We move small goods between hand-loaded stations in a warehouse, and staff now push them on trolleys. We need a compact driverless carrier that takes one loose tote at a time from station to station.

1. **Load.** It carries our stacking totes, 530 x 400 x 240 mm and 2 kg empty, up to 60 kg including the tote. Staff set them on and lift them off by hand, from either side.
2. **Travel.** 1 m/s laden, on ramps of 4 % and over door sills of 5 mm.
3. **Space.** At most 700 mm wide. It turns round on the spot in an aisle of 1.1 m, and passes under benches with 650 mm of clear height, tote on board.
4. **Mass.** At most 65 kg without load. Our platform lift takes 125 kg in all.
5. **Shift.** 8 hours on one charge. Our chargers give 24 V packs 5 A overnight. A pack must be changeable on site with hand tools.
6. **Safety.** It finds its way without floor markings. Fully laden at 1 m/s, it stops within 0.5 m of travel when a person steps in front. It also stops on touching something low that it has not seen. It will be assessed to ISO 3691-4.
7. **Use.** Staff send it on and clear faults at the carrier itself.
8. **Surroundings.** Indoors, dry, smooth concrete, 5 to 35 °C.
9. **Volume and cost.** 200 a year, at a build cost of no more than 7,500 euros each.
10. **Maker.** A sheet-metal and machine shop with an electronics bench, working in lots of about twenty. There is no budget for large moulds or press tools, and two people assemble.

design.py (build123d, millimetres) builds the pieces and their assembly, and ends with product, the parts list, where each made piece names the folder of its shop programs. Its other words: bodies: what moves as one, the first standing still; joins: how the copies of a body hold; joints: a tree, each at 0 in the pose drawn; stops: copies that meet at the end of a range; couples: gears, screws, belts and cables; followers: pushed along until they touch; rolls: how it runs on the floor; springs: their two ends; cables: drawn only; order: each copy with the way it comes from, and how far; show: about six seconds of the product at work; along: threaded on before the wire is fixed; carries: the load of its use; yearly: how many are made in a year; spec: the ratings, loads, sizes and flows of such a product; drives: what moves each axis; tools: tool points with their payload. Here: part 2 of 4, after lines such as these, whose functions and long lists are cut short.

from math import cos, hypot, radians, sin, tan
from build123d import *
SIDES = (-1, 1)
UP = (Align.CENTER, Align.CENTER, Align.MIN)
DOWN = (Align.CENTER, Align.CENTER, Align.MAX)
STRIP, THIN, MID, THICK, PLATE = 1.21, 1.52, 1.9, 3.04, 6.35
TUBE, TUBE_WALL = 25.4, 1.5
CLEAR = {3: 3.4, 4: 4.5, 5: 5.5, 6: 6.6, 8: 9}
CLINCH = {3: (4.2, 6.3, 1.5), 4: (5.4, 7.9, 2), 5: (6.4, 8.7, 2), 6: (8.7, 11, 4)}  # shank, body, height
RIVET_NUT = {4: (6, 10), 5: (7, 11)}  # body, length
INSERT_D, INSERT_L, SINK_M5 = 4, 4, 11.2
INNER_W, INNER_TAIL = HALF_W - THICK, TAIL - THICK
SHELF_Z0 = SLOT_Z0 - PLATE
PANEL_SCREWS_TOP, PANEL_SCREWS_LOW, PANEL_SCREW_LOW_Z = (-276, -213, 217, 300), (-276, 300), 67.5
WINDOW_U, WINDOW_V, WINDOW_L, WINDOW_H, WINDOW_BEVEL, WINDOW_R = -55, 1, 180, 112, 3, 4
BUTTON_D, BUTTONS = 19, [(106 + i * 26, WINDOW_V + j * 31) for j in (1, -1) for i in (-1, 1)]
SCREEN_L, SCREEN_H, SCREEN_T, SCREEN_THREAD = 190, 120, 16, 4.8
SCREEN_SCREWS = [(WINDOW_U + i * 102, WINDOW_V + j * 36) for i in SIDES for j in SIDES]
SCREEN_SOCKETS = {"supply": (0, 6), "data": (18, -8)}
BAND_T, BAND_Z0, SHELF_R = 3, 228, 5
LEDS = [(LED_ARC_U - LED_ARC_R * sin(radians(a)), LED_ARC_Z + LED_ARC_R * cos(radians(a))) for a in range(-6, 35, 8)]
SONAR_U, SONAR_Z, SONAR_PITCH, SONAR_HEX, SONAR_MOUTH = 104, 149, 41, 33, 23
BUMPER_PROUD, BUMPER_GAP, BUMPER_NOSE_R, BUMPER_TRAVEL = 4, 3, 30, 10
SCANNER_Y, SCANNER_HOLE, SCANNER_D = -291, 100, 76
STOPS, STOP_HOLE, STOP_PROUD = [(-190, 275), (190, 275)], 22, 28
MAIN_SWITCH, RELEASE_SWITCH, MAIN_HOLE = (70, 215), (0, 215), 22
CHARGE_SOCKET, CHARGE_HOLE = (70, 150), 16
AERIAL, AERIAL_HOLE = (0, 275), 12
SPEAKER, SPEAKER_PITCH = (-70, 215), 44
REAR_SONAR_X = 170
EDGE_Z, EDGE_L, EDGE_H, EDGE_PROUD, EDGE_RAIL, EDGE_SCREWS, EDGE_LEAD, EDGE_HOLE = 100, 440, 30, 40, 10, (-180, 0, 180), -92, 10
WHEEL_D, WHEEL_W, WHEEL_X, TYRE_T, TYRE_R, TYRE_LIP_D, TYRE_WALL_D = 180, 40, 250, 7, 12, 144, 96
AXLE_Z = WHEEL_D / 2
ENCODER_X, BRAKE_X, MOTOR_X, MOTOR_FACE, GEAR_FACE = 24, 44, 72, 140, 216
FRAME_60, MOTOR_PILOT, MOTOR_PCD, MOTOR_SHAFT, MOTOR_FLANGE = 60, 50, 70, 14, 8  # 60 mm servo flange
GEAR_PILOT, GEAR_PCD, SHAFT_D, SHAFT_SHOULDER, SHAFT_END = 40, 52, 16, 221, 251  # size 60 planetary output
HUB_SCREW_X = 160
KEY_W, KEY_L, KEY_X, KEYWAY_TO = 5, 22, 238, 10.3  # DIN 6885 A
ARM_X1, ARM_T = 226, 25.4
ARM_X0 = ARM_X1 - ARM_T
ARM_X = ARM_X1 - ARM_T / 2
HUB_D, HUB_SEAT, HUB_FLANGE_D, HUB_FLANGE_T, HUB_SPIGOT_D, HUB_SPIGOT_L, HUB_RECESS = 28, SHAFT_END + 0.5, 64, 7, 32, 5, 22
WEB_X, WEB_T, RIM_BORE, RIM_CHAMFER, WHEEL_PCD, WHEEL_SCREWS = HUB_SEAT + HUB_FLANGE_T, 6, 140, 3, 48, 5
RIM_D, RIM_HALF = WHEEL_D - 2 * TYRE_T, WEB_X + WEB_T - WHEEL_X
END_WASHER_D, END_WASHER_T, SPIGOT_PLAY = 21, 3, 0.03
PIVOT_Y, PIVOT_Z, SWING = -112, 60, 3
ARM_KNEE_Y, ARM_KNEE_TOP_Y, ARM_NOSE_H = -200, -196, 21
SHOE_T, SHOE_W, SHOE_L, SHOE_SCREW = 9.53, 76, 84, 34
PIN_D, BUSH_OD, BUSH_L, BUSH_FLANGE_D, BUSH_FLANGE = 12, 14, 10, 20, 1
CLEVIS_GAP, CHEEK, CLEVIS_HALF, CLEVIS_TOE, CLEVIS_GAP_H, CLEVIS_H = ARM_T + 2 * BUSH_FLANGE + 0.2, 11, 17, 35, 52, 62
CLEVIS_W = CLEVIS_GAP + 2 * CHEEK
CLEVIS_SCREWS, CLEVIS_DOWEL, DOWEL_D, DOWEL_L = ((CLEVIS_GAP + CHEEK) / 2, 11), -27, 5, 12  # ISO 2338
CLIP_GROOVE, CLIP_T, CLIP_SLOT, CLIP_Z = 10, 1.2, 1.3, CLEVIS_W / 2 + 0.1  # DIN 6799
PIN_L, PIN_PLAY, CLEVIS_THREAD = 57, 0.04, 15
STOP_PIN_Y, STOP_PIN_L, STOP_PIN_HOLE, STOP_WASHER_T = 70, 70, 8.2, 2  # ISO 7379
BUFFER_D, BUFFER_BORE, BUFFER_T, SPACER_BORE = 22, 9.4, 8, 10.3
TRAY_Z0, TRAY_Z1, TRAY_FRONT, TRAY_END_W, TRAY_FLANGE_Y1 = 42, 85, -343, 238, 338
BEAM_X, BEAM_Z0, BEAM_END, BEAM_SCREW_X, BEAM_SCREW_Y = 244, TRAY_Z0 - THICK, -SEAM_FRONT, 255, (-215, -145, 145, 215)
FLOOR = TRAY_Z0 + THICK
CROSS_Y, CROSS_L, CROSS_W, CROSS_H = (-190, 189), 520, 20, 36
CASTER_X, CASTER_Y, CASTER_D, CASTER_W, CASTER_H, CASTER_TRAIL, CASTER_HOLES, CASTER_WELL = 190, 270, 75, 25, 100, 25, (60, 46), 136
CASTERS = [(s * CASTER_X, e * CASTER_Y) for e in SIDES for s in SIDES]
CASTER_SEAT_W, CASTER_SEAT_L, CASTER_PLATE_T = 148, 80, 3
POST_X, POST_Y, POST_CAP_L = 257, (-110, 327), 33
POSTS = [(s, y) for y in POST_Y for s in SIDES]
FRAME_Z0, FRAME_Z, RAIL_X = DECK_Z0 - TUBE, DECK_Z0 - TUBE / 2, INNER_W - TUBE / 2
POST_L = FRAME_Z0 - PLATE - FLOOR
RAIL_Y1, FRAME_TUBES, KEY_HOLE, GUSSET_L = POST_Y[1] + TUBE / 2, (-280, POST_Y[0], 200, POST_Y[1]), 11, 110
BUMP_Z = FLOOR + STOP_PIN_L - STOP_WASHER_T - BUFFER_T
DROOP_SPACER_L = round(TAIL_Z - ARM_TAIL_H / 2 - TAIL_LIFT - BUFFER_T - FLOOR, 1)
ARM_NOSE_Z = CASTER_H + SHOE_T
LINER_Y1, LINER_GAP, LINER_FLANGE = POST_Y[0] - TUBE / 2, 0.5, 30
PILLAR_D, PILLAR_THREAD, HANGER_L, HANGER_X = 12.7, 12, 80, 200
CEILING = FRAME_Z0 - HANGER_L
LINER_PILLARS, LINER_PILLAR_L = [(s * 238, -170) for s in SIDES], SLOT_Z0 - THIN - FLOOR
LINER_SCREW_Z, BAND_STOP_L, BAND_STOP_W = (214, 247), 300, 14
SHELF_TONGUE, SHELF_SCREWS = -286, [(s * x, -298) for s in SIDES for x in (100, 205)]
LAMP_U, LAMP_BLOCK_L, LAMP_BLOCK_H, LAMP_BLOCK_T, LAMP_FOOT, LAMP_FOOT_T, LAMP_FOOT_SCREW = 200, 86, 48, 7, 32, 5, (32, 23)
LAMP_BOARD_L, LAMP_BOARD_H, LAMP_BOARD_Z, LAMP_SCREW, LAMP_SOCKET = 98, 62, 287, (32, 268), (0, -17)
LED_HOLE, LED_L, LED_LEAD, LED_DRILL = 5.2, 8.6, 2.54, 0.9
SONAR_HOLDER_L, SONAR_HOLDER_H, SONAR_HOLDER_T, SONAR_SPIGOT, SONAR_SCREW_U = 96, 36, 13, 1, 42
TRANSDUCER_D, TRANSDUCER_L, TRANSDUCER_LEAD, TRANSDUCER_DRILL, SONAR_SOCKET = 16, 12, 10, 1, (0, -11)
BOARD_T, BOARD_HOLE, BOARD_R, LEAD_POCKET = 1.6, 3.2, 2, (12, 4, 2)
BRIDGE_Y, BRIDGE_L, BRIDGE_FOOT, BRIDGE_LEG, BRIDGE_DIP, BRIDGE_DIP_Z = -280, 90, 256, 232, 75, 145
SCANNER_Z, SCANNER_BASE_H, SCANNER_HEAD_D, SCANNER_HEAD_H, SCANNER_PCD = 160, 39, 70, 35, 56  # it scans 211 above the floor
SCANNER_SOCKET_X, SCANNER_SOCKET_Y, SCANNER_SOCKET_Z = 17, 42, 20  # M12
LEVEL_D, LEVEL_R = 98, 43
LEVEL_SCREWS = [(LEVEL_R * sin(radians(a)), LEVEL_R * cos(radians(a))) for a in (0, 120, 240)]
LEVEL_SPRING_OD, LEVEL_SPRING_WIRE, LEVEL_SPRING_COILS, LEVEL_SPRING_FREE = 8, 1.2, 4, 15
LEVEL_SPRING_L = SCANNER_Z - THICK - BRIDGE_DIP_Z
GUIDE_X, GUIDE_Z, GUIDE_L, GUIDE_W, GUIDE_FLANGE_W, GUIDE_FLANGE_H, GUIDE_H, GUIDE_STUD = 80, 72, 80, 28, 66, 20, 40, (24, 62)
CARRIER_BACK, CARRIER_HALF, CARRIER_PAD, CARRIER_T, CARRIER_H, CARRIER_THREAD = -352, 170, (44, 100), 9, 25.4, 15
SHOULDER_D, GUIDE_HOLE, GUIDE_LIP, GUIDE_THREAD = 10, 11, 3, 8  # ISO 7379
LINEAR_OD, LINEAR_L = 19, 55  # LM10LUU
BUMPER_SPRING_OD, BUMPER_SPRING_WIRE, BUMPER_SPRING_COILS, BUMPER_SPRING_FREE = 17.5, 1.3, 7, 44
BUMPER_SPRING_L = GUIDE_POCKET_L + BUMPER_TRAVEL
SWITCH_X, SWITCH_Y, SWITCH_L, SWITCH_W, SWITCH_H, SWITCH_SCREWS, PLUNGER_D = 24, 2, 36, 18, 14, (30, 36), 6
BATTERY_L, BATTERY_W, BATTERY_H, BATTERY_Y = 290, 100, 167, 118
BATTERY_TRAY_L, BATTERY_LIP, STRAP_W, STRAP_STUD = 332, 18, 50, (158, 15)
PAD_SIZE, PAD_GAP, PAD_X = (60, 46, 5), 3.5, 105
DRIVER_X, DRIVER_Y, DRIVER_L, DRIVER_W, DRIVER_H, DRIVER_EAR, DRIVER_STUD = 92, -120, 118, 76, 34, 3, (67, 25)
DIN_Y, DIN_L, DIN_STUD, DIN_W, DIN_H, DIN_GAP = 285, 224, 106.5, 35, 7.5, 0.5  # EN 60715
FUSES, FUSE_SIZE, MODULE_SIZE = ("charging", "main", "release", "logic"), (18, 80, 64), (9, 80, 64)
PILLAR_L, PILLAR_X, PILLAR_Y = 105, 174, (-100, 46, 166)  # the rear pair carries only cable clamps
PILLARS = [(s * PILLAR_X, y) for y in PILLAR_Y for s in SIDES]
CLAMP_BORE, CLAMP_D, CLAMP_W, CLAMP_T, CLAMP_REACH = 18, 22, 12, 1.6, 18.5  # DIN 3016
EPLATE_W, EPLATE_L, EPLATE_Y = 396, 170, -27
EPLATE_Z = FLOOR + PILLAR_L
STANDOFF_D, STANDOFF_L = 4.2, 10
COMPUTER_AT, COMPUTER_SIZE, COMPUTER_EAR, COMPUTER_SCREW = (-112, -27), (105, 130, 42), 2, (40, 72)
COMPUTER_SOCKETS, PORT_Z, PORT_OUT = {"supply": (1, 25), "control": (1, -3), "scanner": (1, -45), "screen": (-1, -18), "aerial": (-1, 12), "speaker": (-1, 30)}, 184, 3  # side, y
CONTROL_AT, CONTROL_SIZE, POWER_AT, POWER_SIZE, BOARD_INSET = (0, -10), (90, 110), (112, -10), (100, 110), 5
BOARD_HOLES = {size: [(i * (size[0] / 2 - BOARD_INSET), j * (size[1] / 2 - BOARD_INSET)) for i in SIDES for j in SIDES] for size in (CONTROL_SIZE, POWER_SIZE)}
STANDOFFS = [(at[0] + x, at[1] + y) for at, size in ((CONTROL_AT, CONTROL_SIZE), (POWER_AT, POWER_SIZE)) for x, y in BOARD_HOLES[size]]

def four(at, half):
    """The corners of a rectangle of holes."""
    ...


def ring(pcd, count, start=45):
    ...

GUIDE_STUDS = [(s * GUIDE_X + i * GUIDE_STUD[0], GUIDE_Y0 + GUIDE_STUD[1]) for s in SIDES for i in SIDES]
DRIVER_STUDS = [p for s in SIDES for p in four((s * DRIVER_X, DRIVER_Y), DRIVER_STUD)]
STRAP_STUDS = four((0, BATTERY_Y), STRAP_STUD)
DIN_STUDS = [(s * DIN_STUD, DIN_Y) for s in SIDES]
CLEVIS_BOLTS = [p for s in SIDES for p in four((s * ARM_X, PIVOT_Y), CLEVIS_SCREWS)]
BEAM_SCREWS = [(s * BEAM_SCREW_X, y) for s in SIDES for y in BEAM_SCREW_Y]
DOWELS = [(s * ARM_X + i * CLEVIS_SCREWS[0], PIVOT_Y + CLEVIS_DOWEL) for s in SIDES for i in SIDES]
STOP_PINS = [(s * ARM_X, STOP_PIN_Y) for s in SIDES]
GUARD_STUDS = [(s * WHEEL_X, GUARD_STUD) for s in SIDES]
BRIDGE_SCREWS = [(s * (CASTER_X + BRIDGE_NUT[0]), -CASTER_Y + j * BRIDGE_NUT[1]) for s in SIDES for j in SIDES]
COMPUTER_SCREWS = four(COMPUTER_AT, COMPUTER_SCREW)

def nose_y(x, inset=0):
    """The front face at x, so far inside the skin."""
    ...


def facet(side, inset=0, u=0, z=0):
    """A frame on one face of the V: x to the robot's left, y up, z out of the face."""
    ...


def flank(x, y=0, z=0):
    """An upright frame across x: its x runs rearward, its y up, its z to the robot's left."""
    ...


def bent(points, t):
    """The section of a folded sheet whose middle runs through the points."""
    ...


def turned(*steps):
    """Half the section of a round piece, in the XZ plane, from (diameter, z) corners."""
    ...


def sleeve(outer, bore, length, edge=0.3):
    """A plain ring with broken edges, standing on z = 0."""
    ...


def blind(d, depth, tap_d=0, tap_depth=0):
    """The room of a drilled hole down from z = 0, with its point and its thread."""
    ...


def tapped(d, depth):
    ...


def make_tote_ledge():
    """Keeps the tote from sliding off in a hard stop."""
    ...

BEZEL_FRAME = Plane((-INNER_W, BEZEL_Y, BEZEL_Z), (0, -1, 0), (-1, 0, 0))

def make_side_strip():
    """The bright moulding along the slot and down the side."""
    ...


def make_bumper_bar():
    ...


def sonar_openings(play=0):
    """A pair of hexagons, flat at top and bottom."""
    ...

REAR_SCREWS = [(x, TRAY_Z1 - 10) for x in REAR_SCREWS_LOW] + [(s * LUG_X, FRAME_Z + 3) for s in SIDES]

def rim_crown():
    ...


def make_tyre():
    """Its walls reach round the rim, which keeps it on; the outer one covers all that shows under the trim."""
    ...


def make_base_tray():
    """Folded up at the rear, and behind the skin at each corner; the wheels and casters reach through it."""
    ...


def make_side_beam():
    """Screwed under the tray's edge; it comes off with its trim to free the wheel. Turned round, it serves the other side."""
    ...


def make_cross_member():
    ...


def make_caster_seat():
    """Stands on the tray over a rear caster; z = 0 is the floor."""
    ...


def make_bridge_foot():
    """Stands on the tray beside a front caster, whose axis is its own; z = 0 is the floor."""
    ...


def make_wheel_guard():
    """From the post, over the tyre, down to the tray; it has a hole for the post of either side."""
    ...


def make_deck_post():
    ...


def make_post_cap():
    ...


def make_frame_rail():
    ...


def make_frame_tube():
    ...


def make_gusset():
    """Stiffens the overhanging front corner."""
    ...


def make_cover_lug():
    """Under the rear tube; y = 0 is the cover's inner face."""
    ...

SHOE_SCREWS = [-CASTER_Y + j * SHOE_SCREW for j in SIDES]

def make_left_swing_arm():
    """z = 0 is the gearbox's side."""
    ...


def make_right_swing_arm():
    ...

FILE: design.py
SHOE_TAPS = four((0, 0), (CASTER_HOLES[0] / 2, CASTER_HOLES[1] / 2)) + [(ARM_X - CASTER_X, j * SHOE_SCREW) for j in SIDES]


def make_caster_shoe():
    """Under the arm's nose, about the caster's axis. Turned round, it serves the other side."""
    with BuildPart() as shoe:
        with BuildSketch():
            RectangleRounded(SHOE_W, SHOE_L, 6)
            with Locations(*SHOE_TAPS):
                Circle(3, mode=Mode.SUBTRACT)  # M6
        extrude(amount=SHOE_T)
    return shoe.part


def make_pivot_bracket():
    """Straddles the arm; two dowels set it square on the tray. z = 0 is its foot."""
    with BuildPart() as bracket:
        with BuildSketch(flank(0)) as side:
            Polygon((-CLEVIS_TOE, 0), (CLEVIS_HALF, 0), (CLEVIS_HALF, CLEVIS_H), (-CLEVIS_HALF / 2, CLEVIS_H), (-CLEVIS_TOE, CLEVIS_THREAD), align=None)
            fillet(side.vertices().group_by(Axis.Y)[-1], 5)
            with Locations((0, PIVOT_Z - FLOOR)):
                Circle(PIN_D / 2, mode=Mode.SUBTRACT)
        extrude(amount=CLEVIS_W / 2, both=True)
        chamfer([e for e in bracket.edges().filter_by(GeomType.CIRCLE) if e.is_closed], 0.4)
        Box(CLEVIS_GAP, 2 * CLEVIS_TOE, CLEVIS_GAP_H, align=UP, mode=Mode.SUBTRACT)
        with Locations(*[Location((x, y, 0), (180, 0, 0)) for x, y in four((0, 0), CLEVIS_SCREWS)]):
            add(tapped(5, CLEVIS_THREAD), mode=Mode.SUBTRACT)
        with Locations(*[Location((i * CLEVIS_SCREWS[0], CLEVIS_DOWEL, 0), (180, 0, 0)) for i in SIDES]):
            add(blind(DOWEL_D, DOWEL_L), mode=Mode.SUBTRACT)
    return bracket.part


def make_pivot_pin():
    with BuildPart() as pin:
        Cylinder((PIN_D - PIN_PLAY) / 2, PIN_L)
        chamfer(pin.edges().filter_by(GeomType.CIRCLE), 0.5)
        with Locations((0, 0, CLIP_Z), (0, 0, -CLIP_Z - CLIP_SLOT)):
            add(sleeve(2 * PIN_D, CLIP_GROOVE, CLIP_SLOT, 0), mode=Mode.SUBTRACT)
    return pin.part


def make_droop_spacer():
    return sleeve(BUFFER_D, SPACER_BORE, DROOP_SPACER_L, 0)


def make_buffer():
    """Grips the stop pin."""
    return sleeve(BUFFER_D, BUFFER_BORE, BUFFER_T, 0)


def make_end_washer():
    return sleeve(END_WASHER_D, CLEAR[5], END_WASHER_T, 0)


def make_wheel_hub():
    """Clamped against the shoulder of the gearbox's shaft, whose own bearings carry the wheel. z = 0 is the face that the rim lies on."""
    z0, seat, spigot = SHAFT_SHOULDER - WEB_X, -HUB_FLANGE_T, HUB_SPIGOT_D - SPIGOT_PLAY
    with BuildPart() as hub:
        revolve(turned((SHAFT_D + 1, z0), (HUB_D - 1, z0), (HUB_D, z0 + 0.5), (HUB_D, seat), (HUB_FLANGE_D, seat), (HUB_FLANGE_D, 0),
                       (spigot, 0), (spigot, HUB_SPIGOT_L - 0.5), (spigot - 1, HUB_SPIGOT_L), (HUB_RECESS, HUB_SPIGOT_L), (HUB_RECESS, seat), (SHAFT_D, seat), (SHAFT_D, z0 + 0.5)), Axis.Z)
        with Locations((0, 0, z0)):
            Box(KEYWAY_TO, KEY_W, seat - z0, align=(Align.MIN, Align.CENTER, Align.MIN), mode=Mode.SUBTRACT)
        with Locations(*ring(WHEEL_PCD, WHEEL_SCREWS, 0)):
            Hole(3)  # M6
    return hub.part


def make_wheel_rim():
    """Dished over the hub; z = 0 is the wheel's middle."""
    web = RIM_HALF - WEB_T
    with BuildPart() as rim:
        revolve(turned((RIM_BORE + 1, -RIM_HALF), *rim_crown(), (HUB_SPIGOT_D, RIM_HALF), (HUB_SPIGOT_D, web + 0.5), (HUB_SPIGOT_D + 1, web),
                       (RIM_BORE - 6, web), (RIM_BORE, web - 3), (RIM_BORE, 0.5 - RIM_HALF)), Axis.Z)
        with Locations(*ring(WHEEL_PCD, WHEEL_SCREWS, 0)):
            Hole(CLEAR[6] / 2)
    return rim.part


# The bought gearbox and motor; z is the distance from the robot's middle plane. Teeth, bearings and windings are left out


def make_gearbox_case():
    with BuildPart() as case:
        with BuildSketch(Plane.XY.offset(MOTOR_FACE)):
            RectangleRounded(FRAME_60, FRAME_60, 4)
        extrude(amount=24)
        with Locations((0, 0, MOTOR_FACE)):
            Cylinder(FRAME_60 / 2 - 0.1, GEAR_FACE - MOTOR_FACE, align=UP)
            Cylinder((GEAR_PILOT - 0.02) / 2, GEAR_FACE + 3 - MOTOR_FACE, align=UP)
        revolve(turned((0, MOTOR_FACE), (MOTOR_PILOT, MOTOR_FACE), (MOTOR_PILOT, MOTOR_FACE + 4), (31, MOTOR_FACE + 4), (31, 174), (46, 174), (46, 200), (20.2, 200), (20.2, SHAFT_END), (0, SHAFT_END)), Axis.Z, mode=Mode.SUBTRACT)
        with Locations(*[(x, y, GEAR_FACE) for x, y in ring(GEAR_PCD, 4)]):
            Hole(2.5, 13)
        with Locations(*[(x, y, MOTOR_FACE + 12) for x, y in ring(MOTOR_PCD, 4)]):
            Hole(2, 12)
        with Locations((0, 0, HUB_SCREW_X)):  # way for the key of the hub's set screw
            Cylinder(4, FRAME_60, rotation=(0, -90, 0), align=UP, mode=Mode.SUBTRACT)
    return case.part


def make_gearbox_input():
    """Keyed hub and sun."""
    with BuildPart() as hub:
        revolve(turned((MOTOR_SHAFT, 146), (30.8, 146), (30.8, 173.8), (10, 173.8), (10, 186), (0, 186), (0, 171), (MOTOR_SHAFT, 171)), Axis.Z)
        with Locations((0, 0, 146)):
            Box(MOTOR_SHAFT / 2 + 2.3, KEY_W, 24, align=(Align.MIN, Align.CENTER, Align.MIN), mode=Mode.SUBTRACT)
        with Locations((0, 0, HUB_SCREW_X)):  # M5
            Cylinder(2.5, FRAME_60, rotation=(0, -90, 0), align=UP, mode=Mode.SUBTRACT)
    return hub.part


def make_gearbox_output():
    """Planet carrier and shaft."""
    with BuildPart() as shaft:
        revolve(turned((10.2, 174.2), (45.8, 174.2), (45.8, 199.8), (20, 199.8), (20, SHAFT_SHOULDER), (SHAFT_D - 0.02, SHAFT_SHOULDER), (SHAFT_D - 0.02, SHAFT_END - 0.5), (SHAFT_D - 1, SHAFT_END),
                       (5, SHAFT_END), (5, SHAFT_END - 13), (0, SHAFT_END - 13), (0, 186.2), (10.2, 186.2)), Axis.Z)
        with BuildSketch(Plane((SHAFT_D / 2 - 3, 0, KEY_X), (0, 0, 1), (1, 0, 0))):
            SlotOverall(KEY_L, KEY_W)
        extrude(amount=KEY_W, mode=Mode.SUBTRACT)
    return shaft.part


def make_key():
    with BuildPart() as key:
        with BuildSketch(Plane((SHAFT_D / 2 - 3, 0, 0), (0, 0, 1), (1, 0, 0))):
            SlotOverall(KEY_L, KEY_W)
        extrude(amount=KEY_W)
    return key.part


MOTOR_PLUG, BRAKE_PLUG, ENCODER_PLUG = (-44, 95), (-38, 58), (-36, 34)


def plug(place, size):
    """A keyed socket on the front of the motor."""
    with BuildPart() as socket:
        with Locations((place[0], 0, place[1])):
            Box(-place[0] - 24, size, size, align=(Align.MIN, Align.CENTER, Align.CENTER))
    return socket.part


def make_motor_case():
    with BuildPart() as case:
        with BuildSketch(Plane.XY.offset(MOTOR_X)) as stator:
            Rectangle(FRAME_60, FRAME_60)
            chamfer(stator.vertices(), 17)
        extrude(amount=MOTOR_FACE - MOTOR_X)
        with BuildSketch(Plane.XY.offset(MOTOR_FACE)):
            RectangleRounded(FRAME_60, FRAME_60, 4)
            with Locations(*ring(MOTOR_PCD, 4)):
                Circle(CLEAR[4] / 2, mode=Mode.SUBTRACT)
        extrude(amount=-MOTOR_FLANGE)
        with Locations((0, 0, MOTOR_FACE)):
            Cylinder((MOTOR_PILOT - 0.02) / 2, 3, align=UP)
        add(plug(MOTOR_PLUG, 20))
        revolve(turned((0, MOTOR_X), (10.1, MOTOR_X), (10.1, 82), (31, 82), (31, 128), (15.1, 128), (15.1, 150), (0, 150)), Axis.Z, mode=Mode.SUBTRACT)
    return case.part


def make_motor_rotor():
    with BuildPart() as rotor:
        revolve(turned((0, 30), (8, 30), (8, 50), (10, 50), (10, 82.2), (30.4, 82.2), (30.4, 127.8), (15, 127.8), (15, 143), (MOTOR_SHAFT, 143), (MOTOR_SHAFT, 170), (0, 170)), Axis.Z)
        with BuildSketch(Plane((0, 0, 158), (0, 0, 1), (1, 0, 0))):  # its key
            SlotOverall(20, KEY_W)
        extrude(amount=MOTOR_SHAFT / 2 + 2)
    return rotor.part


def make_brake_body():
    with BuildPart() as brake:
        revolve(turned((11, BRAKE_X), (56, BRAKE_X), (58, BRAKE_X + 1), (58, MOTOR_X), (19, MOTOR_X), (19, 68.2), (46, 68.2), (46, 63.8), (19, 63.8), (19, 59), (11, 59)), Axis.Z)
        add(plug(BRAKE_PLUG, 10))
    return brake.part


def make_brake_disc():
    with BuildPart() as disc:
        revolve(turned((10, 60), (18, 60), (18, 64), (45, 64), (45, 68), (18, 68), (18, 71), (10, 71)), Axis.Z)
    return disc.part


def make_encoder_body():
    with BuildPart() as encoder:
        revolve(turned((0, ENCODER_X), (48, ENCODER_X), (52, ENCODER_X + 2), (52, BRAKE_X), (15, BRAKE_X), (15, 36), (38, 36), (38, 29), (0, 29)), Axis.Z)
        add(plug(ENCODER_PLUG, 14))
    return encoder.part


def make_encoder_disc():
    with BuildPart() as disc:
        revolve(turned((8, 32), (36, 32), (36, 33.5), (14, 33.5), (14, 42), (8, 42)), Axis.Z)
    return disc.part


# The bought caster; z = 0 is the floor, and its wheel trails toward +y


def make_caster_plate():
    with BuildPart() as plate:
        with BuildSketch(Plane.XY.offset(CASTER_H)):
            RectangleRounded(CASTER_HOLES[0] + 16, CASTER_HOLES[1] + 16, 7)
            with GridLocations(*CASTER_HOLES, 2, 2):
                Circle(CLEAR[6] / 2, mode=Mode.SUBTRACT)
        extrude(amount=-CASTER_PLATE_T)
        revolve(turned((0, 80.5), (26, 80.5), (26, 83.8), (12, 83.8), (12, 90.2), (54, 90.2), (48, 97), (0, 97)), Axis.Z)
    return plate.part


def make_caster_fork():
    gap, z = CASTER_W + 1, CASTER_D / 2
    with BuildPart() as fork:
        with BuildSketch(flank(0)):
            Polygon((-20, 85), (CASTER_TRAIL - 9, z - 4), (CASTER_TRAIL + 10, z), (21, 85), align=None)
            with Locations((CASTER_TRAIL, z)):
                Circle(10.5)
        extrude(amount=gap / 2 + 3, both=True)
        Box(gap, 2 * CASTER_D, 2 * CASTER_H, mode=Mode.SUBTRACT)
        with Locations((0, 0, 84)):
            add(sleeve(54, 12.1, 6, 0))
        with Locations(flank(0, CASTER_TRAIL, z).location):
            Cylinder(4, gap + 12)
    return fork.part


def make_caster_wheel():
    with BuildPart() as wheel:
        Cylinder(CASTER_D / 2, CASTER_W)
        fillet(wheel.edges().filter_by(GeomType.CIRCLE), 5)
        Hole(4.05)
    return wheel.part


# ---------------------------------------------------------------- bumper slide


def carrier_outline():
    inset, (x0, x1) = THICK - BUMPER_PROUD, CARRIER_PAD
    back = [(0, inset + CARRIER_T), (x0 - 8, inset + CARRIER_T)], [(x1 + 12, inset + CARRIER_T), (CARRIER_HALF, inset + CARRIER_T)]
    half = [(x, nose_y(x, i)) for x, i in back[0]] + [(x0, CARRIER_BACK), (x1, CARRIER_BACK)] + [(x, nose_y(x, i)) for x, i in back[1]]
    half += [(CARRIER_HALF, nose_y(CARRIER_HALF, inset)), (8, nose_y(8, inset))]
    with BuildSketch() as outline:
        Polygon(*[(-x, y) for x, y in half[::-1]], *half[1:], align=None)
        fillet([v for v in outline.vertices() if round(abs(v.X)) in (0, x0 - 8, x1 + 12)], 8)
    return outline.sketch


def make_bumper_carrier():
    with BuildPart() as carrier:
        extrude(carrier_outline(), CARRIER_H / 2, both=True)
        with Locations(*[Location((s * GUIDE_X, CARRIER_BACK, 0), (-90, 0, 0)) for s in SIDES]):
            add(tapped(8, CARRIER_THREAD), mode=Mode.SUBTRACT)
    return carrier.part


GUIDE_TAPS = [(i * SWITCH_X + j * 4.5, SWITCH_SCREWS[j > 0]) for i in SIDES for j in SIDES]


def make_bumper_guide():
    """y = 0 is its front, z = 0 its foot."""
    with BuildPart() as guide:
        Box(GUIDE_FLANGE_W, GUIDE_L, GUIDE_FLANGE_H, align=(Align.CENTER, Align.MIN, Align.MIN))
        Box(GUIDE_W, GUIDE_L, GUIDE_H, align=(Align.CENTER, Align.MIN, Align.MIN))
        with Locations(Plane.XZ * Pos(0, GUIDE_Z - FLOOR)):
            CounterBoreHole(GUIDE_HOLE / 2, LINEAR_OD / 2, GUIDE_L - GUIDE_LIP)
        chamfer(guide.edges().group_by(Axis.Y)[0].filter_by(GeomType.CIRCLE), 0.4)
        with Locations(*[(i * GUIDE_STUD[0], GUIDE_STUD[1]) for i in SIDES]):
            Hole(CLEAR[4] / 2)
        with Locations(*[(x, y, GUIDE_FLANGE_H) for x, y in GUIDE_TAPS]):
            add(tapped(3, GUIDE_THREAD), mode=Mode.SUBTRACT)
    return guide.part


def make_linear_bushing():
    """Runs on balls, so that a knock at the bumper's end doesn't jam it."""
    return sleeve(LINEAR_OD - 0.02, SHOULDER_D, LINEAR_L)


def make_bumper_spring():
    return sleeve(BUMPER_SPRING_OD, BUMPER_SPRING_OD - 2 * BUMPER_SPRING_WIRE, BUMPER_SPRING_L, 0)


def make_switch_body():
    """y = 0 is the guide's front, z = 0 the plunger's axis."""
    with BuildPart() as body:
        with Locations((0, SWITCH_Y, 0)):
            Box(SWITCH_W, SWITCH_L + 4, SWITCH_H, align=(Align.CENTER, Align.MIN, Align.CENTER))
            Cylinder(PLUNGER_D / 2 + 0.05, 2 * (BUMPER_TRAVEL + 12), rotation=(90, 0, 0), mode=Mode.SUBTRACT)
        with Locations(*[(x + SWITCH_X, y) for x, y in GUIDE_TAPS[:2]]):
            Hole(CLEAR[3] / 2)
    return body.part


def make_switch_plunger():
    with BuildPart() as plunger:
        Cylinder(PLUNGER_D / 2, BUMPER_TRAVEL + SWITCH_Y + 11.5, align=UP)
        chamfer(plunger.edges().group_by(Axis.Z)[0], 1)
    return plunger.part


# ---------------------------------------------------------------- sensors and lamps


def make_front_bridge():
    """Stands on its two feet; carries the front shell on its shoulders and the scanner between them"""
    foot, top, dip = CASTER_H + THICK + MID / 2, SHELF_Z0 - MID / 2, BRIDGE_DIP_Z - MID / 2
    half = [(BRIDGE_DIP, dip), (BRIDGE_DIP, top), (BRIDGE_LEG, top), (BRIDGE_LEG, foot), (BRIDGE_FOOT, foot)]
    with BuildPart() as bridge:
        extrude(Plane.XZ.offset(-BRIDGE_Y) * bent([(-x, z) for x, z in half[::-1]] + half, MID), BRIDGE_L / 2, both=True)
        for places, d in ((BRIDGE_SCREWS, CLEAR[5]), (SHELF_SCREWS + [(x, SCANNER_Y + y) for x, y in LEVEL_SCREWS], CLINCH[4][0])):
            with Locations(*places):
                Hole(d / 2)
    return bridge.part


def make_levelling_plate():
    """Drawn down on three springs by screws that are turned from above"""
    with BuildPart() as plate:
        with BuildSketch():
            Circle(LEVEL_D / 2)
            with Locations(*LEVEL_SCREWS):
                Circle(CLEAR[4] / 2, mode=Mode.SUBTRACT)
            with Locations(*ring(SCANNER_PCD, 4)):
                Circle(CLEAR[3] / 2, mode=Mode.SUBTRACT)
        extrude(amount=-THICK)
    return plate.part


def make_levelling_spring():
    return sleeve(LEVEL_SPRING_OD, LEVEL_SPRING_OD - 2 * LEVEL_SPRING_WIRE, LEVEL_SPRING_L, 0)


def make_scanner():
    with BuildPart() as scanner:
        Cylinder(SCANNER_D / 2, SCANNER_BASE_H, align=UP)
        with Locations((0, 0, SCANNER_BASE_H)):
            Cylinder(SCANNER_HEAD_D / 2, SCANNER_HEAD_H, align=UP)
        fillet(scanner.edges().group_by(Axis.Z)[-1], 4)
        with Locations(*[Location((s * SCANNER_SOCKET_X, 0, SCANNER_SOCKET_Z), (-90, 0, 0)) for s in SIDES]):  # keyed sockets
            Cylinder(6, SCANNER_SOCKET_Y, align=UP)
        with Locations(*ring(SCANNER_PCD, 4)):  # M3
            Cylinder(1.5, 7, align=UP, mode=Mode.SUBTRACT)
    return scanner.part


def make_lamp_block():
    """Bonded behind the band, and screwed to the upper liner; z = 0 is its face, y = 0 its foot"""
    with BuildPart() as block:
        Box(LAMP_BLOCK_L, LAMP_BLOCK_H, LAMP_BLOCK_T, align=(Align.CENTER, Align.MIN, Align.MAX))
        Box(LAMP_BLOCK_L, LAMP_FOOT_T, LAMP_FOOT, align=(Align.CENTER, Align.MIN, Align.MAX))
        fillet([e for e in block.edges().filter_by(Axis.X) if (round(e.center().Y), round(e.center().Z)) == (LAMP_FOOT_T, -LAMP_BLOCK_T)], 4)
        with Locations(*[(i * LAMP_SCREW[0], LAMP_SCREW[1] - CEILING, -LAMP_BLOCK_T) for i in SIDES]):
            Cylinder(INSERT_D / 2, INSERT_L + 1.5, align=UP, mode=Mode.SUBTRACT)
        with Locations((LAMP_SOCKET[0], LAMP_BOARD_Z + LAMP_SOCKET[1] - CEILING, -LAMP_BLOCK_T)):  # room for the socket's leads
            Box(*LEAD_POCKET, align=UP, mode=Mode.SUBTRACT)
        with Locations(*[Plane.XZ * Pos(i * LAMP_FOOT_SCREW[0], -LAMP_FOOT_SCREW[1]) for i in SIDES]):
            Hole(CLEAR[4] / 2)
    return block.part


def bare_board(size, holes, leads=(), drill=0):
    with BuildPart() as board:
        with BuildSketch():
            RectangleRounded(*size, BOARD_R)
            with Locations(*holes):
                Circle(BOARD_HOLE / 2, mode=Mode.SUBTRACT)
            for lead in leads:
                with Locations(lead):
                    Circle(drill / 2, mode=Mode.SUBTRACT)
        extrude(amount=BOARD_T)
    return board.part


def lamp_spots(side):
    """The LEDs on their board, seen from inside the robot."""
    return [(-side * (u - LAMP_U), z - LAMP_BOARD_Z) for u, z in LEDS]


LAMP_HOLES, SONAR_HOLES = [(i * LAMP_SCREW[0], LAMP_SCREW[1] - LAMP_BOARD_Z) for i in SIDES], [(i * SONAR_SCREW_U, 0) for i in SIDES]
SONAR_BOARD = (SONAR_HOLDER_L, SONAR_HOLDER_H)


def lamp_board(side):
    return bare_board((LAMP_BOARD_L, LAMP_BOARD_H), LAMP_HOLES, [(x + i * LED_LEAD / 2, y) for x, y in lamp_spots(side) for i in SIDES], LED_DRILL)


def make_right_lamp_board():
    return lamp_board(-1)


def make_left_lamp_board():
    return lamp_board(1)


def make_led():
    with BuildPart() as led:
        Cylinder(2.9, 1, align=UP)
        Cylinder(2.5, LED_L - 2.5, align=UP)
        with Locations((0, 0, LED_L - 2.5)):
            Sphere(2.5)
        with GridLocations(LED_LEAD, 0, 2, 1):
            Cylinder(0.3, 4, align=DOWN)
    return led.part


def make_sonar_holder():
    """Two horns, on spigots that enter the skin's openings; z = 0 is the skin's inner face."""
    with BuildPart() as holder:
        with BuildSketch():
            RectangleRounded(SONAR_HOLDER_L, SONAR_HOLDER_H, 4)
        extrude(amount=-SONAR_HOLDER_T)
        extrude(sonar_openings(0.4), SONAR_SPIGOT)
        with GridLocations(SONAR_PITCH, 0, 2, 1):
            Hole(TRANSDUCER_D / 2 + 0.3)
            Cone(TRANSDUCER_D / 2 + 0.3, SONAR_MOUTH / 2, 2 * SONAR_SPIGOT, mode=Mode.SUBTRACT)
        with Locations(*[(x, y, -SONAR_HOLDER_T) for x, y in SONAR_HOLES]):
            Cylinder(INSERT_D / 2, INSERT_L + 1.5, align=UP, mode=Mode.SUBTRACT)
        with Locations((*SONAR_SOCKET, -SONAR_HOLDER_T)):  # room for the socket's leads
            Box(*LEAD_POCKET, align=UP, mode=Mode.SUBTRACT)
    return holder.part


def make_sonar_board():
    return bare_board(SONAR_BOARD, SONAR_HOLES, [(i * SONAR_PITCH / 2 + j * TRANSDUCER_LEAD / 2, 0) for i in SIDES for j in SIDES], TRANSDUCER_DRILL)


def make_transducer():
    with BuildPart() as can:
        Cylinder(TRANSDUCER_D / 2, TRANSDUCER_L, align=UP)
        with Locations((0, 0, TRANSDUCER_L)):
            Hole(TRANSDUCER_D / 2 - 1.5, 0.6)
        with GridLocations(TRANSDUCER_LEAD, 0, 2, 1):
            Cylinder(0.35, 4, align=DOWN)
    return can.part


# ---------------------------------------------------------------- battery and electrics


def make_battery_tray():
    y, z = BATTERY_W / 2 + 0.5 + THIN / 2, THIN / 2
    with BuildPart() as tray:
        extrude(flank(0) * bent([(-y, BATTERY_LIP), (-y, z), (y, z), (y, BATTERY_LIP)], THIN), BATTERY_TRAY_L / 2, both=True)
        with Locations(*four((0, 0), STRAP_STUD)):
            Hole(CLEAR[4] / 2)
    return tray.part


def make_battery_strap():
    x, low, high = BATTERY_L / 2 + 0.5 + THIN / 2, THIN / 2, BATTERY_H + PAD_GAP + THIN / 2
    half = [(x, high), (x, low), (BATTERY_TRAY_L / 2, low)]
    with BuildPart() as strap:
        extrude(Plane.XZ * bent([(-u, v) for u, v in half[::-1]] + half, THIN), STRAP_W / 2, both=True)
        with Locations(*four((0, 0), STRAP_STUD)):
            Hole(CLEAR[4] / 2)
    return strap.part


def make_battery_pad():
    """Under the strap, squeezed by 30 %."""
    with BuildPart() as pad:
        Box(*PAD_SIZE, align=UP)
    return pad.part


def make_cable_clamp():
    """A rubber-lined P-clip; its screw stands at the origin."""
    with BuildPart() as clamp:
        with BuildSketch(Plane.XZ):
            with Locations((-CLAMP_W / 2, 0)):
                Rectangle(CLAMP_REACH + CLAMP_W / 2, CLAMP_T, align=(Align.MIN, Align.MIN))
            with Locations((CLAMP_REACH, CLAMP_D / 2)):
                Circle(CLAMP_D / 2)
                Circle(CLAMP_BORE / 2, mode=Mode.SUBTRACT)
        extrude(amount=CLAMP_W / 2, both=True)
        Hole(CLEAR[5] / 2)
    return clamp.part


BATTERY_PLUGS = ((115, 37), (85, 37))


def make_battery():
    with BuildPart() as pack:
        Box(BATTERY_L, BATTERY_W, BATTERY_H, align=UP)
        fillet(pack.edges(), 4)
        with Locations(*[(x, y, BATTERY_H) for x, y in BATTERY_PLUGS]):  # keyed sockets: load and charge
            Box(22, 12, 12, align=UP)
        with BuildSketch(Plane.XZ):  # a handle on each side of the strap
            with Locations((0, BATTERY_H)):
                RectangleRounded(120, 56, 12)
                RectangleRounded(104, 42, 6, mode=Mode.SUBTRACT)
        extrude(amount=BATTERY_W / 2 - 6, both=True)
        with Locations((0, 0, BATTERY_H)):
            Box(BATTERY_L, STRAP_W + 10, BATTERY_H, align=UP, mode=Mode.SUBTRACT)
    return pack.part


def make_electronics_plate():
    with BuildPart() as plate:
        with BuildSketch():
            with Locations((0, EPLATE_Y)):
                RectangleRounded(EPLATE_W, EPLATE_L, 6)
            for places, d in ((PILLARS[:4], CLEAR[5]), (STANDOFFS, STANDOFF_D), (COMPUTER_SCREWS, CLINCH[4][0])):
                with Locations(*places):
                    Circle(d / 2, mode=Mode.SUBTRACT)
        extrude(amount=THICK)
    return plate.part


def pillar(length):
    """M5 at both ends."""
    with BuildPart() as post:
        Cylinder(PILLAR_D / 2, length, align=UP)
        chamfer(post.edges().filter_by(GeomType.CIRCLE), 0.5)
        with Locations(Pos(0, 0, length), Rot(180, 0, 0)):
            add(tapped(5, PILLAR_THREAD), mode=Mode.SUBTRACT)
    return post.part


def make_pillar():
    return pillar(PILLAR_L)


def make_liner_pillar():
    return pillar(LINER_PILLAR_L)


def make_hanger():
    return pillar(HANGER_L)


def make_control_board():
    return bare_board(CONTROL_SIZE, BOARD_HOLES[CONTROL_SIZE])


def make_power_board():
    return bare_board(POWER_SIZE, BOARD_HOLES[POWER_SIZE])


def make_computer():
    l, w, h = COMPUTER_SIZE
    with BuildPart() as computer:
        Box(l, 2 * COMPUTER_SCREW[1] + 12, COMPUTER_EAR, align=UP)
        Box(l, w, h, align=UP)
        with Locations((0, 0, h)):
            with GridLocations(9, 0, 11, 1):  # cooling fins
                Box(5, w, 8, align=DOWN, mode=Mode.SUBTRACT)
        with Locations(*[(s * l / 2, y, PORT_Z - EPLATE_Z - THICK) for s, y in COMPUTER_SOCKETS.values()]):  # keyed sockets
            Box(2 * PORT_OUT, 12, 6)
        with Locations(*four((0, 0), COMPUTER_SCREW)):
            Hole(CLEAR[4] / 2)
    return computer.part


DRIVER_PLUGS = {"encoder": (-40, -22), "safety": (-20, -22), "motor": (5, -22), "supply": (40, -22), "CAN": (0, 0)}
DRIVER_PLUG_H = 10


def make_servo_drive():
    with BuildPart() as drive:
        Box(2 * DRIVER_STUD[0] + 12, DRIVER_W, DRIVER_EAR, align=UP)
        Box(DRIVER_L, DRIVER_W, DRIVER_H, align=UP)
        with Locations(*{(s * x, y, DRIVER_H) for x, y in DRIVER_PLUGS.values() for s in SIDES}):
            Box(16, 12, DRIVER_PLUG_H, align=UP)
        with Locations(*four((0, 0), DRIVER_STUD)):
            Hole(CLEAR[4] / 2)
    return drive.part


def make_din_rail():
    with BuildPart() as rail:
        with BuildSketch(flank(0)):
            half = [(13.5, 0), (13.5, DIN_H - 1), (DIN_W / 2, DIN_H - 1), (DIN_W / 2, DIN_H), (12.5, DIN_H), (12.5, 1)]
            Polygon(*half, *[(-y, z) for y, z in half[::-1]], align=None)
        extrude(amount=DIN_L / 2, both=True)
        with GridLocations(2 * DIN_STUD, 0, 2, 1):
            Hole(CLEAR[4] / 2)
    return rail.part


def rail_device(size):
    """A housing that clips over the rail's lips, with a terminal step at each end; z = 0 is the rail's foot."""
    w, l, h = size
    with BuildPart() as device:
        with BuildSketch(flank(0)):
            half = [(DIN_W / 2 - 2, DIN_H), (DIN_W / 2 - 2, 20), (DIN_W / 2, 20), (DIN_W / 2, DIN_H - 1), (DIN_W / 2 - 0.7, DIN_H - 1), (DIN_W / 2 + 0.5, 3), (DIN_W / 2 + 1.5, 3), (DIN_W / 2 + 1.5, 20), (DIN_W / 2 + 3, 20), (DIN_W / 2 + 3, 3), (l / 2, 3), (l / 2, h - 20), (l / 2 - 18, h - 20), (l / 2 - 18, h)]
            Polygon(*half, *[(-y, z) for y, z in half[::-1]], align=None)
        extrude(amount=w / 2, both=True)
    return device.part

def make_screen():
    """Glass at z = 0, display board and case behind it."""
    with BuildPart() as screen:
        with Locations((WINDOW_U, WINDOW_V)):
            Box(SCREEN_L, SCREEN_H, SCREEN_T, align=DOWN)
        with Locations(*[(u, v, -SCREEN_T) for u, v in SCREEN_SOCKETS.values()]):  # keyed sockets
            Box(14, 8, PORT_OUT, align=DOWN)
        with Locations(*SCREEN_SCREWS):
            Box(16, 12, 2, align=DOWN)
            Hole(CLEAR[3] / 2)
    return screen.part


def panel_part(hole, front, thread, behind):
    """A round fitting for a panel hole: its front as (diameter, z) corners, its thread, and its contacts behind."""
    with BuildPart() as fitting:
        revolve(turned((0, -behind), (hole - 3, -behind), (hole - 3, -thread), (hole, -thread), (hole, 0), *front), Axis.Z)
    return fitting.part


BUTTON_BEHIND, STOP_BEHIND, MAIN_BEHIND, CHARGE_BEHIND, AERIAL_BEHIND, PANEL_THREAD = 32, 45, 45, 22, 18, 15


def make_push_button():
    return panel_part(BUTTON_D, [(22, 0), (22, 0.6), (19, 2), (15, 2), (15, 1), (14, 1), (14, 2.4), (10, 3), (0, 3)], PANEL_THREAD, BUTTON_BEHIND)


def make_stop_button():
    return panel_part(STOP_HOLE, [(29, 0), (29, 8), (22, 8), (22, 14), (40, 14), (40, 21), (32, STOP_PROUD - 2), (0, STOP_PROUD)], PANEL_THREAD, STOP_BEHIND)


def make_main_switch():
    with BuildPart() as switch:
        add(panel_part(MAIN_HOLE, [(40, 0), (40, 4), (30, 8), (0, 8)], PANEL_THREAD, MAIN_BEHIND))
        Box(8, 34, 22, align=UP)
    return switch.part


def make_release_switch():
    with BuildPart() as switch:
        add(panel_part(MAIN_HOLE, [(29, 0), (29, 8), (0, 8)], PANEL_THREAD, MAIN_BEHIND))
        Box(6, 26, 20, align=UP)
    return switch.part


def make_safety_edge():
    """A hollow rubber switch on an aluminium rail; it stands out further than all else on the cover. z = 0 lies on the cover."""
    with BuildPart() as edge:
        with BuildSketch(flank(0)) as section:
            Rectangle(EDGE_H, EDGE_PROUD, align=(Align.CENTER, Align.MIN))
            fillet(section.vertices().group_by(Axis.Y)[-1], EDGE_H / 2 - 1)
        extrude(amount=EDGE_L / 2, both=True)
        with BuildSketch(flank(0)):
            with Locations((0, (EDGE_PROUD + EDGE_RAIL) / 2)):
                Circle(EDGE_H / 2 - 3)
        extrude(amount=EDGE_L / 2 - 3, both=True, mode=Mode.SUBTRACT)
        with Locations((EDGE_LEAD, 0)):  # its socket
            Cylinder(EDGE_HOLE / 2, EDGE_RAIL, align=DOWN)
        with Locations(*[(x, 0) for x in EDGE_SCREWS]):  # M4
            Cylinder(2, EDGE_RAIL, align=UP, mode=Mode.SUBTRACT)
    return edge.part


def make_charge_socket():
    return panel_part(CHARGE_HOLE, [(20, 0), (20, 2), (16, 2), (16, 8), (13, 8), (13, 1), (0, 1)], PANEL_THREAD, CHARGE_BEHIND)


def make_aerial():
    return panel_part(AERIAL_HOLE, [(46, 0), (46, 8), (38, 15), (0, 16)], PANEL_THREAD, AERIAL_BEHIND)


SPEAKER_T = 24


def make_speaker():
    with BuildPart() as speaker:
        with BuildSketch():
            RectangleRounded(SPEAKER_PITCH + 9, SPEAKER_PITCH + 9, 4)
            with GridLocations(SPEAKER_PITCH, SPEAKER_PITCH, 2, 2):
                Circle(1.5, mode=Mode.SUBTRACT)  # M3
        extrude(amount=-5)
        revolve(turned((0, -5), (0, -SPEAKER_T), (30, -SPEAKER_T), (30, -14), (48, -5)), Axis.Z)
        Cone(8, 23, 5, align=DOWN, mode=Mode.SUBTRACT)
        with Locations((0, 0, -SPEAKER_T)):  # keyed socket
            Box(10, 6, PORT_OUT, align=DOWN)
    return speaker.part


# ---------------------------------------------------------------- standard parts


def screw(kind, d, length):
    """The head bears on z = 0 and the shank points down; a countersunk head lies below z = 0."""
    tip = [(0, -length), (d - 0.9, -length), (d, 0.45 - length)]
    if kind == "ISO4762":
        head, high = {3: 5.5, 4: 7, 5: 8.5, 6: 10, 8: 13}[d], d
        outline, key = [(d, 0), (head, 0), (head, 0.9 * high), (head - 0.2 * high, high), (0, high)], {3: 2.5, 4: 3, 5: 4, 6: 5, 8: 6}[d]
    elif kind == "ISO7380":
        head, high = {3: 5.7, 4: 7.6, 5: 9.5, 6: 10.5, 8: 14}[d], 0.55 * d
        outline, key = [(d, 0), (head, 0), (head, 0.15 * high), (0.9 * head, 0.4 * high), (0.72 * head, 0.72 * high), (0.48 * head, high), (0, high)], {3: 2, 4: 2.5, 5: 3, 6: 4, 8: 5}[d]
    else:
        high, outline, key = 0, [(d, -0.62 * d), (2.24 * d, 0), (0, 0)], {4: 2.5, 5: 3}[d]
    with BuildPart() as part:
        revolve(turned(*tip, *outline), Axis.Z)
        with BuildSketch(Plane.XY.offset(high)):
            RegularPolygon(key / 2, 6, major_radius=False)
        extrude(amount=-0.4 * d, mode=Mode.SUBTRACT)
    return part.part


def shoulder_screw(top):
    """ISO 7379; z = 0 is the shoulder's end."""
    with BuildPart() as part:
        revolve(turned((0, -13), (7, -13), (8, -12.5), (8, 0), (SHOULDER_D - 0.02, 0), (SHOULDER_D - 0.02, top), (16, top), (16, top + 7), (0, top + 7)), Axis.Z)
        with BuildSketch(Plane.XY.offset(top + 7)):
            RegularPolygon(2.5, 6, major_radius=False)
        extrude(amount=-4, mode=Mode.SUBTRACT)
    return part.part


def nut(d, flats, high, collar=0):
    with BuildPart() as part:
        with BuildSketch():
            RegularPolygon(flats / 2, 6, major_radius=False)
        extrude(amount=high)
        if collar:
            Cylinder(flats / 2 - 0.6, high + collar, align=UP)
        Hole(d / 2)
    return part.part


def clinch_nut(d):
    shank, body, high = CLINCH[d]
    with BuildPart() as part:
        revolve(turned((d, -0.9), (shank, -0.9), (shank, 0), (body, 0), (body, high), (d, high)), Axis.Z)
    return part.part


def sunk_sleeve(outer, bore, length):
    """A rivet nut or insert that lies flush under z = 0."""
    with BuildPart() as part:
        Cylinder(outer / 2, length, align=DOWN)
        Hole(bore / 2)
    return part.part


def make_set_screw():
    with BuildPart() as part:
        Cylinder(2.5, 8, align=DOWN)
        chamfer(part.edges().group_by(Axis.Z)[0], 0.6)
        with BuildSketch():
            RegularPolygon(1.25, 6, major_radius=False)
        extrude(amount=-2.3, mode=Mode.SUBTRACT)
    return part.part


def clinch_stud(length):
    """M4; z = 0 is the sheet's far face."""
    with BuildPart() as stud:
        Cylinder(2, length, align=UP)
        chamfer(stud.edges().group_by(Axis.Z)[-1], 0.45)
    return stud.part


def make_dowel():
    with BuildPart() as dowel:
        Cylinder(DOWEL_D / 2, DOWEL_L, align=UP)
        chamfer(dowel.edges().filter_by(GeomType.CIRCLE), 0.5)
    return dowel.part


def make_pivot_bush():
    with BuildPart() as bush:
        revolve(turned((PIN_D, BUSH_FLANGE), (PIN_D, BUSH_FLANGE - BUSH_L), (BUSH_OD + 0.03, BUSH_FLANGE - BUSH_L), (BUSH_OD + 0.03, 0), (BUSH_FLANGE_D, 0), (BUSH_FLANGE_D, BUSH_FLANGE)), Axis.Z)
    return bush.part


def make_pin_clip():
    with BuildPart() as clip:
        with BuildSketch():
            Circle(10)
            Circle(CLIP_GROOVE / 2, mode=Mode.SUBTRACT)
            Polygon((0, -4.1), (4, -4.1), (11, -6), (11, 6), (4, 4.1), (0, 4.1), align=None, mode=Mode.SUBTRACT)
        extrude(amount=CLIP_T)
    return clip.part


# ---------------------------------------------------------------- places


def axle(side, x=0, y=0, z=AXLE_Z):
    """z points out of that side of the robot, x rearward."""
    return Plane((side * x, y, z), (0, 1, 0), (side, 0, 0)).location


def under(x, y, z):
    return Location((x, y, z), (180, 0, 0))


def rearward(x, y, z):
    return Location((x, y, z), (-90, 0, 0))


def forward(x, y, z):
    return Location((x, y, z), (90, 0, 0))


FLIP = Rot(0, 180, 0)
SEAT_TOP, EPLATE_TOP, SWITCH_Z = CASTER_H + THICK, EPLATE_Z + THICK, FLOOR + GUIDE_FLANGE_H + SWITCH_H / 2
CASTER_SCREWS = [p for at in CASTERS for p in four(at, (CASTER_HOLES[0] / 2, CASTER_HOLES[1] / 2))]
LAMP_BOARDS = {s: facet(s, BAND_T + LAMP_BLOCK_T, LAMP_U, LAMP_BOARD_Z).location * FLIP for s in SIDES}
SONAR_HOLDERS = [facet(s, THICK, SONAR_U, SONAR_Z).location for s in SIDES] + [Plane((s * REAR_SONAR_X, INNER_TAIL, SONAR_Z), (-1, 0, 0), (0, 1, 0)).location for s in SIDES]  # the rear pair
SONAR_BOARDS = [at * Pos(0, 0, -SONAR_HOLDER_T) * FLIP for at in SONAR_HOLDERS]
SWITCHES = [s * (GUIDE_X - SWITCH_X) for s in SIDES]
HANGERS = [(s * HANGER_X, FRAME_TUBES[0]) for s in SIDES]
CLAMPS = [(x, y, z) for (x, y), z in zip(PILLARS[2:], (EPLATE_TOP, EPLATE_TOP, EPLATE_Z, EPLATE_Z))]
FRAME_CLAMPS = [(s * HANGER_X, y) for y in FRAME_TUBES[1:3] for s in SIDES]
ON_BEZEL = BEZEL_FRAME.location
SPEAKER_AT = rearward(SPEAKER[0], INNER_TAIL, SPEAKER[1])

if __name__ == "__main__":
    cross, caster_seat, post, post_cap, rail, tube, gusset, lug = make_cross_member(), make_caster_seat(), make_deck_post(), make_post_cap(), make_frame_rail(), make_frame_tube(), make_gusset(), make_cover_lug()
    caster_plate, caster_fork, caster_wheel = make_caster_plate(), make_caster_fork(), make_caster_wheel()
    bush, bracket, dowel, pin, clip, shoe, buffer = make_pivot_bush(), make_pivot_bracket(), make_dowel(), make_pivot_pin(), make_pin_clip(), make_caster_shoe(), make_buffer()
    droop_spacer, stop_pin, stop_washer, set_screw = make_droop_spacer(), shoulder_screw(STOP_PIN_L), sleeve(20, 10.5, STOP_WASHER_T, 0), make_set_screw()
    foot, guard, liner_pillar, level_spring = make_bridge_foot(), make_wheel_guard(), make_liner_pillar(), make_levelling_spring()
    gear_case, gear_in, gear_out, key = make_gearbox_case(), make_gearbox_input(), make_gearbox_output(), make_key()
    motor, rotor, brake, brake_disc, encoder, code_disc = make_motor_case(), make_motor_rotor(), make_brake_body(), make_brake_disc(), make_encoder_body(), make_encoder_disc()
    hub, end_washer, rim, tyre = make_wheel_hub(), make_end_washer(), make_wheel_rim(), make_tyre()
    guide, bumper_spring, guide_pin, switch, plunger = make_bumper_guide(), make_bumper_spring(), shoulder_screw(BUMPER_TRAVEL + GUIDE_L), make_switch_body(), make_switch_plunger()
    strip, block, led, holder, sonar_board, transducer = make_side_strip(), make_lamp_block(), make_led(), make_sonar_holder(), make_sonar_board(), make_transducer()
    post_pillar, hanger, servo, fuse, button, stop = make_pillar(), make_hanger(), make_servo_drive(), rail_device(FUSE_SIZE), make_push_button(), make_stop_button()
    beam, bushing, pad, clamp, stud12, stud30, locknut4 = make_side_beam(), make_linear_bushing(), make_battery_pad(), make_cable_clamp(), clinch_stud(12), clinch_stud(30), nut(4, 7, 3.2, 1.8)
    m3x6, m3x8, m4x8, m4x10, m4x12, m5x10, m5x12, m5x16, m6x12 = (screw("ISO7380", d, l) for d, l in ((3, 6), (3, 8), (4, 8), (4, 10), (4, 12), (5, 10), (5, 12), (5, 16), (6, 12)))
    cap3x20, cap4x16, cap4x25, cap5x12, cap5x20, cap6x10, cap6x30 = (screw("ISO4762", d, l) for d, l in ((3, 20), (4, 16), (4, 25), (5, 12), (5, 20), (6, 10), (6, 30)))
    sunk5x16, sunk5x25 = (screw("ISO10642", 5, l) for l in (16, 25))
    ledge = make_tote_ledge()
    clinch4, clinch5, clinch6 = clinch_nut(4), clinch_nut(5), clinch_nut(6)
    rivet4, rivet5 = (sunk_sleeve(RIVET_NUT[d][0], d, RIVET_NUT[d][1]) for d in (4, 5))
    insert, standoff = sunk_sleeve(INSERT_D, 3, INSERT_L), sleeve(STANDOFF_D, 3, STANDOFF_L, 0)
    locknut5, locknut8, nut19, nut22 = nut(5, 8, 4.7, 1.5), nut(8, 13, 6.8, 2.4), nut(BUTTON_D, 22, 3), nut(STOP_HOLE, 27, 5)

    assembly = Compound(children=[
        Location() * make_base_tray(),  # Base tray-1
        *[Location((0, y, FLOOR)) * cross for y in CROSS_Y],  # Cross member
        *[Location((x, y, 0)) * caster_seat for x, y in CASTERS[2:]],  # Caster seat
        *[Location((x, y, 0), (0, 0, 180 * (x < 0))) * foot for x, y in CASTERS[:2]],  # Bridge foot
        *[Location((s * POST_X, y, FLOOR + POST_L / 2)) * post for s, y in POSTS],  # Deck post
        *[Location((s * RAIL_X, y, FLOOR + POST_L), (0, 0, 180 * (s < 0))) * post_cap for s, y in POSTS],  # Post cap
        *[Location((x, y, SEAT_TOP)) * clinch6 for x, y in CASTER_SCREWS[8:]],  # Caster nut
        *[under(x, y, CASTER_H) * clinch5 for x, y in BRIDGE_SCREWS],  # Bridge nut
        *[forward(s * POST_X, LINER_Y1, z) * rivet4 for z in LINER_SCREW_Z for s in SIDES],  # Post nut
        *[rearward(s * POST_X, LINER_Y1 + TUBE, LINER_SCREW_Z[0]) * rivet4 for s in SIDES],  # Guard rivet nut
        *[Location((x, y, FLOOR)) * clinch6 for x, y in BEAM_SCREWS],  # Beam nut
        *[Location((x, y, TRAY_Z0)) * stud12 for x, y in DRIVER_STUDS + DIN_STUDS + STRAP_STUDS + GUARD_STUDS],  # Tray stud
        *[Location((x, y, TRAY_Z0)) * stud30 for x, y in GUIDE_STUDS],  # Guide stud
        *[Rot(0, 0, 180 * (s < 0)) * beam for s in SIDES],  # Side beam
        *[under(x, y, BEAM_Z0) * m6x12 for x, y in BEAM_SCREWS],  # Beam screw
        *[axle(s, INNER_W, y, PANEL_SCREW_LOW_Z) * rivet4 for s in SIDES for y in PANEL_SCREWS_LOW],  # Sill nut
        *[rearward(x, INNER_TAIL, z) * rivet4 for x, z in REAR_SCREWS],  # Cover nut
        *[Location((x, y, 0)) * caster_plate for x, y in CASTERS],  # Caster plate
        *[Location((x, y, 0)) * caster_fork for x, y in CASTERS],  # Caster fork
        *[flank(x, y + CASTER_TRAIL, CASTER_D / 2).location * caster_wheel for x, y in CASTERS],  # Caster wheel
        *[under(x, y, CASTER_H - CASTER_PLATE_T) * m6x12 for x, y in CASTER_SCREWS],  # Caster screw
        axle(-1, ARM_X0) * make_right_swing_arm(),  # Right swing arm-1
        axle(1, ARM_X0) * make_left_swing_arm(),  # Left swing arm-1
        *[Location((x, y, CASTER_H), (0, 0, 180 * (x < 0))) * shoe for x, y in CASTERS[:2]],  # Caster shoe
        *[Location((s * ARM_X, y, ARM_NOSE_Z + ARM_NOSE_H)) * cap6x30 for s in SIDES for y in SHOE_SCREWS],  # Shoe screw
        *[axle(e, e * s * ARM_X + ARM_T / 2, PIVOT_Y, PIVOT_Z) * bush for s in SIDES for e in SIDES],  # Pivot bush
        *[Location((s * ARM_X, PIVOT_Y, FLOOR)) * bracket for s in SIDES],  # Pivot bracket
        *[Location((x, y, TRAY_Z0)) * dowel for x, y in DOWELS],  # Bracket dowel
        *[axle(s, ARM_X, PIVOT_Y, PIVOT_Z) * pin for s in SIDES],  # Pivot pin
        *[axle(e, e * s * ARM_X + CLIP_Z + 0.05, PIVOT_Y, PIVOT_Z) * clip for s in SIDES for e in SIDES],  # Pin clip
        *[under(x, y, TRAY_Z0) * m5x16 for x, y in CLEVIS_BOLTS],  # Bracket screw
        *[Location((x, y, FLOOR)) * stop_pin for x, y in STOP_PINS],  # Stop pin
        *[under(x, y, TRAY_Z0) * locknut8 for x, y in STOP_PINS],  # Stop nut
        *[Location((x, y, FLOOR)) * droop_spacer for x, y in STOP_PINS],  # Droop spacer
        *[Location((x, y, z)) * buffer for z in (FLOOR + DROOP_SPACER_L, BUMP_Z) for x, y in STOP_PINS],  # Buffer
        *[Location((x, y, BUMP_Z + BUFFER_T)) * stop_washer for x, y in STOP_PINS],  # Stop washer
        *[Location((s * WHEEL_X, 0, 0)) * guard for s in SIDES],  # Wheel guard
        *[rearward(s * POST_X, LINER_Y1 + TUBE + THIN, LINER_SCREW_Z[0]) * m4x12 for s in SIDES],  # Guard screw
        *[Location((x, y, FLOOR + THIN)) * locknut4 for x, y in GUARD_STUDS],  # Guard nut
        *[axle(s) * gear_case for s in SIDES],  # Gearbox case
        *[axle(s) * gear_in for s in SIDES],  # Gearbox input
        *[axle(s) * gear_out for s in SIDES],  # Gearbox output
        *[axle(s) * motor for s in SIDES],  # Motor stator
        *[axle(s) * rotor for s in SIDES],  # Motor rotor
        *[axle(s) * brake for s in SIDES],  # Brake body
        *[axle(s) * brake_disc for s in SIDES],  # Brake disc
        *[axle(s) * encoder for s in SIDES],  # Encoder body
        *[axle(s) * code_disc for s in SIDES],  # Encoder disc
        *[axle(s) * under(x, y, MOTOR_FACE - MOTOR_FLANGE) * cap4x16 for s in SIDES for x, y in ring(MOTOR_PCD, 4)],  # Motor screw
        *[axle(s, HUB_SCREW_X) * Location((-MOTOR_SHAFT / 2 - 8, 0, 0), (0, -90, 0)) * set_screw for s in SIDES],  # Hub screw
        *[axle(s, KEY_X) * key for s in SIDES],  # Shaft key
        *[axle(s, ARM_X1) * Pos(x, y) * cap5x20 for s in SIDES for x, y in ring(GEAR_PCD, 4)],  # Gearbox screw
        *[axle(s, WEB_X) * hub for s in SIDES],  # Wheel hub
        *[axle(s, HUB_SEAT) * end_washer for s in SIDES],  # End washer
        *[axle(s, HUB_SEAT + END_WASHER_T) * cap5x12 for s in SIDES],  # End screw
        *[axle(s, WHEEL_X) * rim for s in SIDES],  # Wheel rim
        *[axle(s, WHEEL_X) * tyre for s in SIDES],  # Tyre
        *[axle(s, WEB_X + WEB_T) * Pos(x, y) * m6x12 for s in SIDES for x, y in ring(WHEEL_PCD, WHEEL_SCREWS, 0)],  # Wheel screw
        Location((0, 0, GUIDE_Z)) * make_bumper_carrier(),  # Bumper carrier-1
        Location() * make_bumper_bar(),  # Bumper bar-1
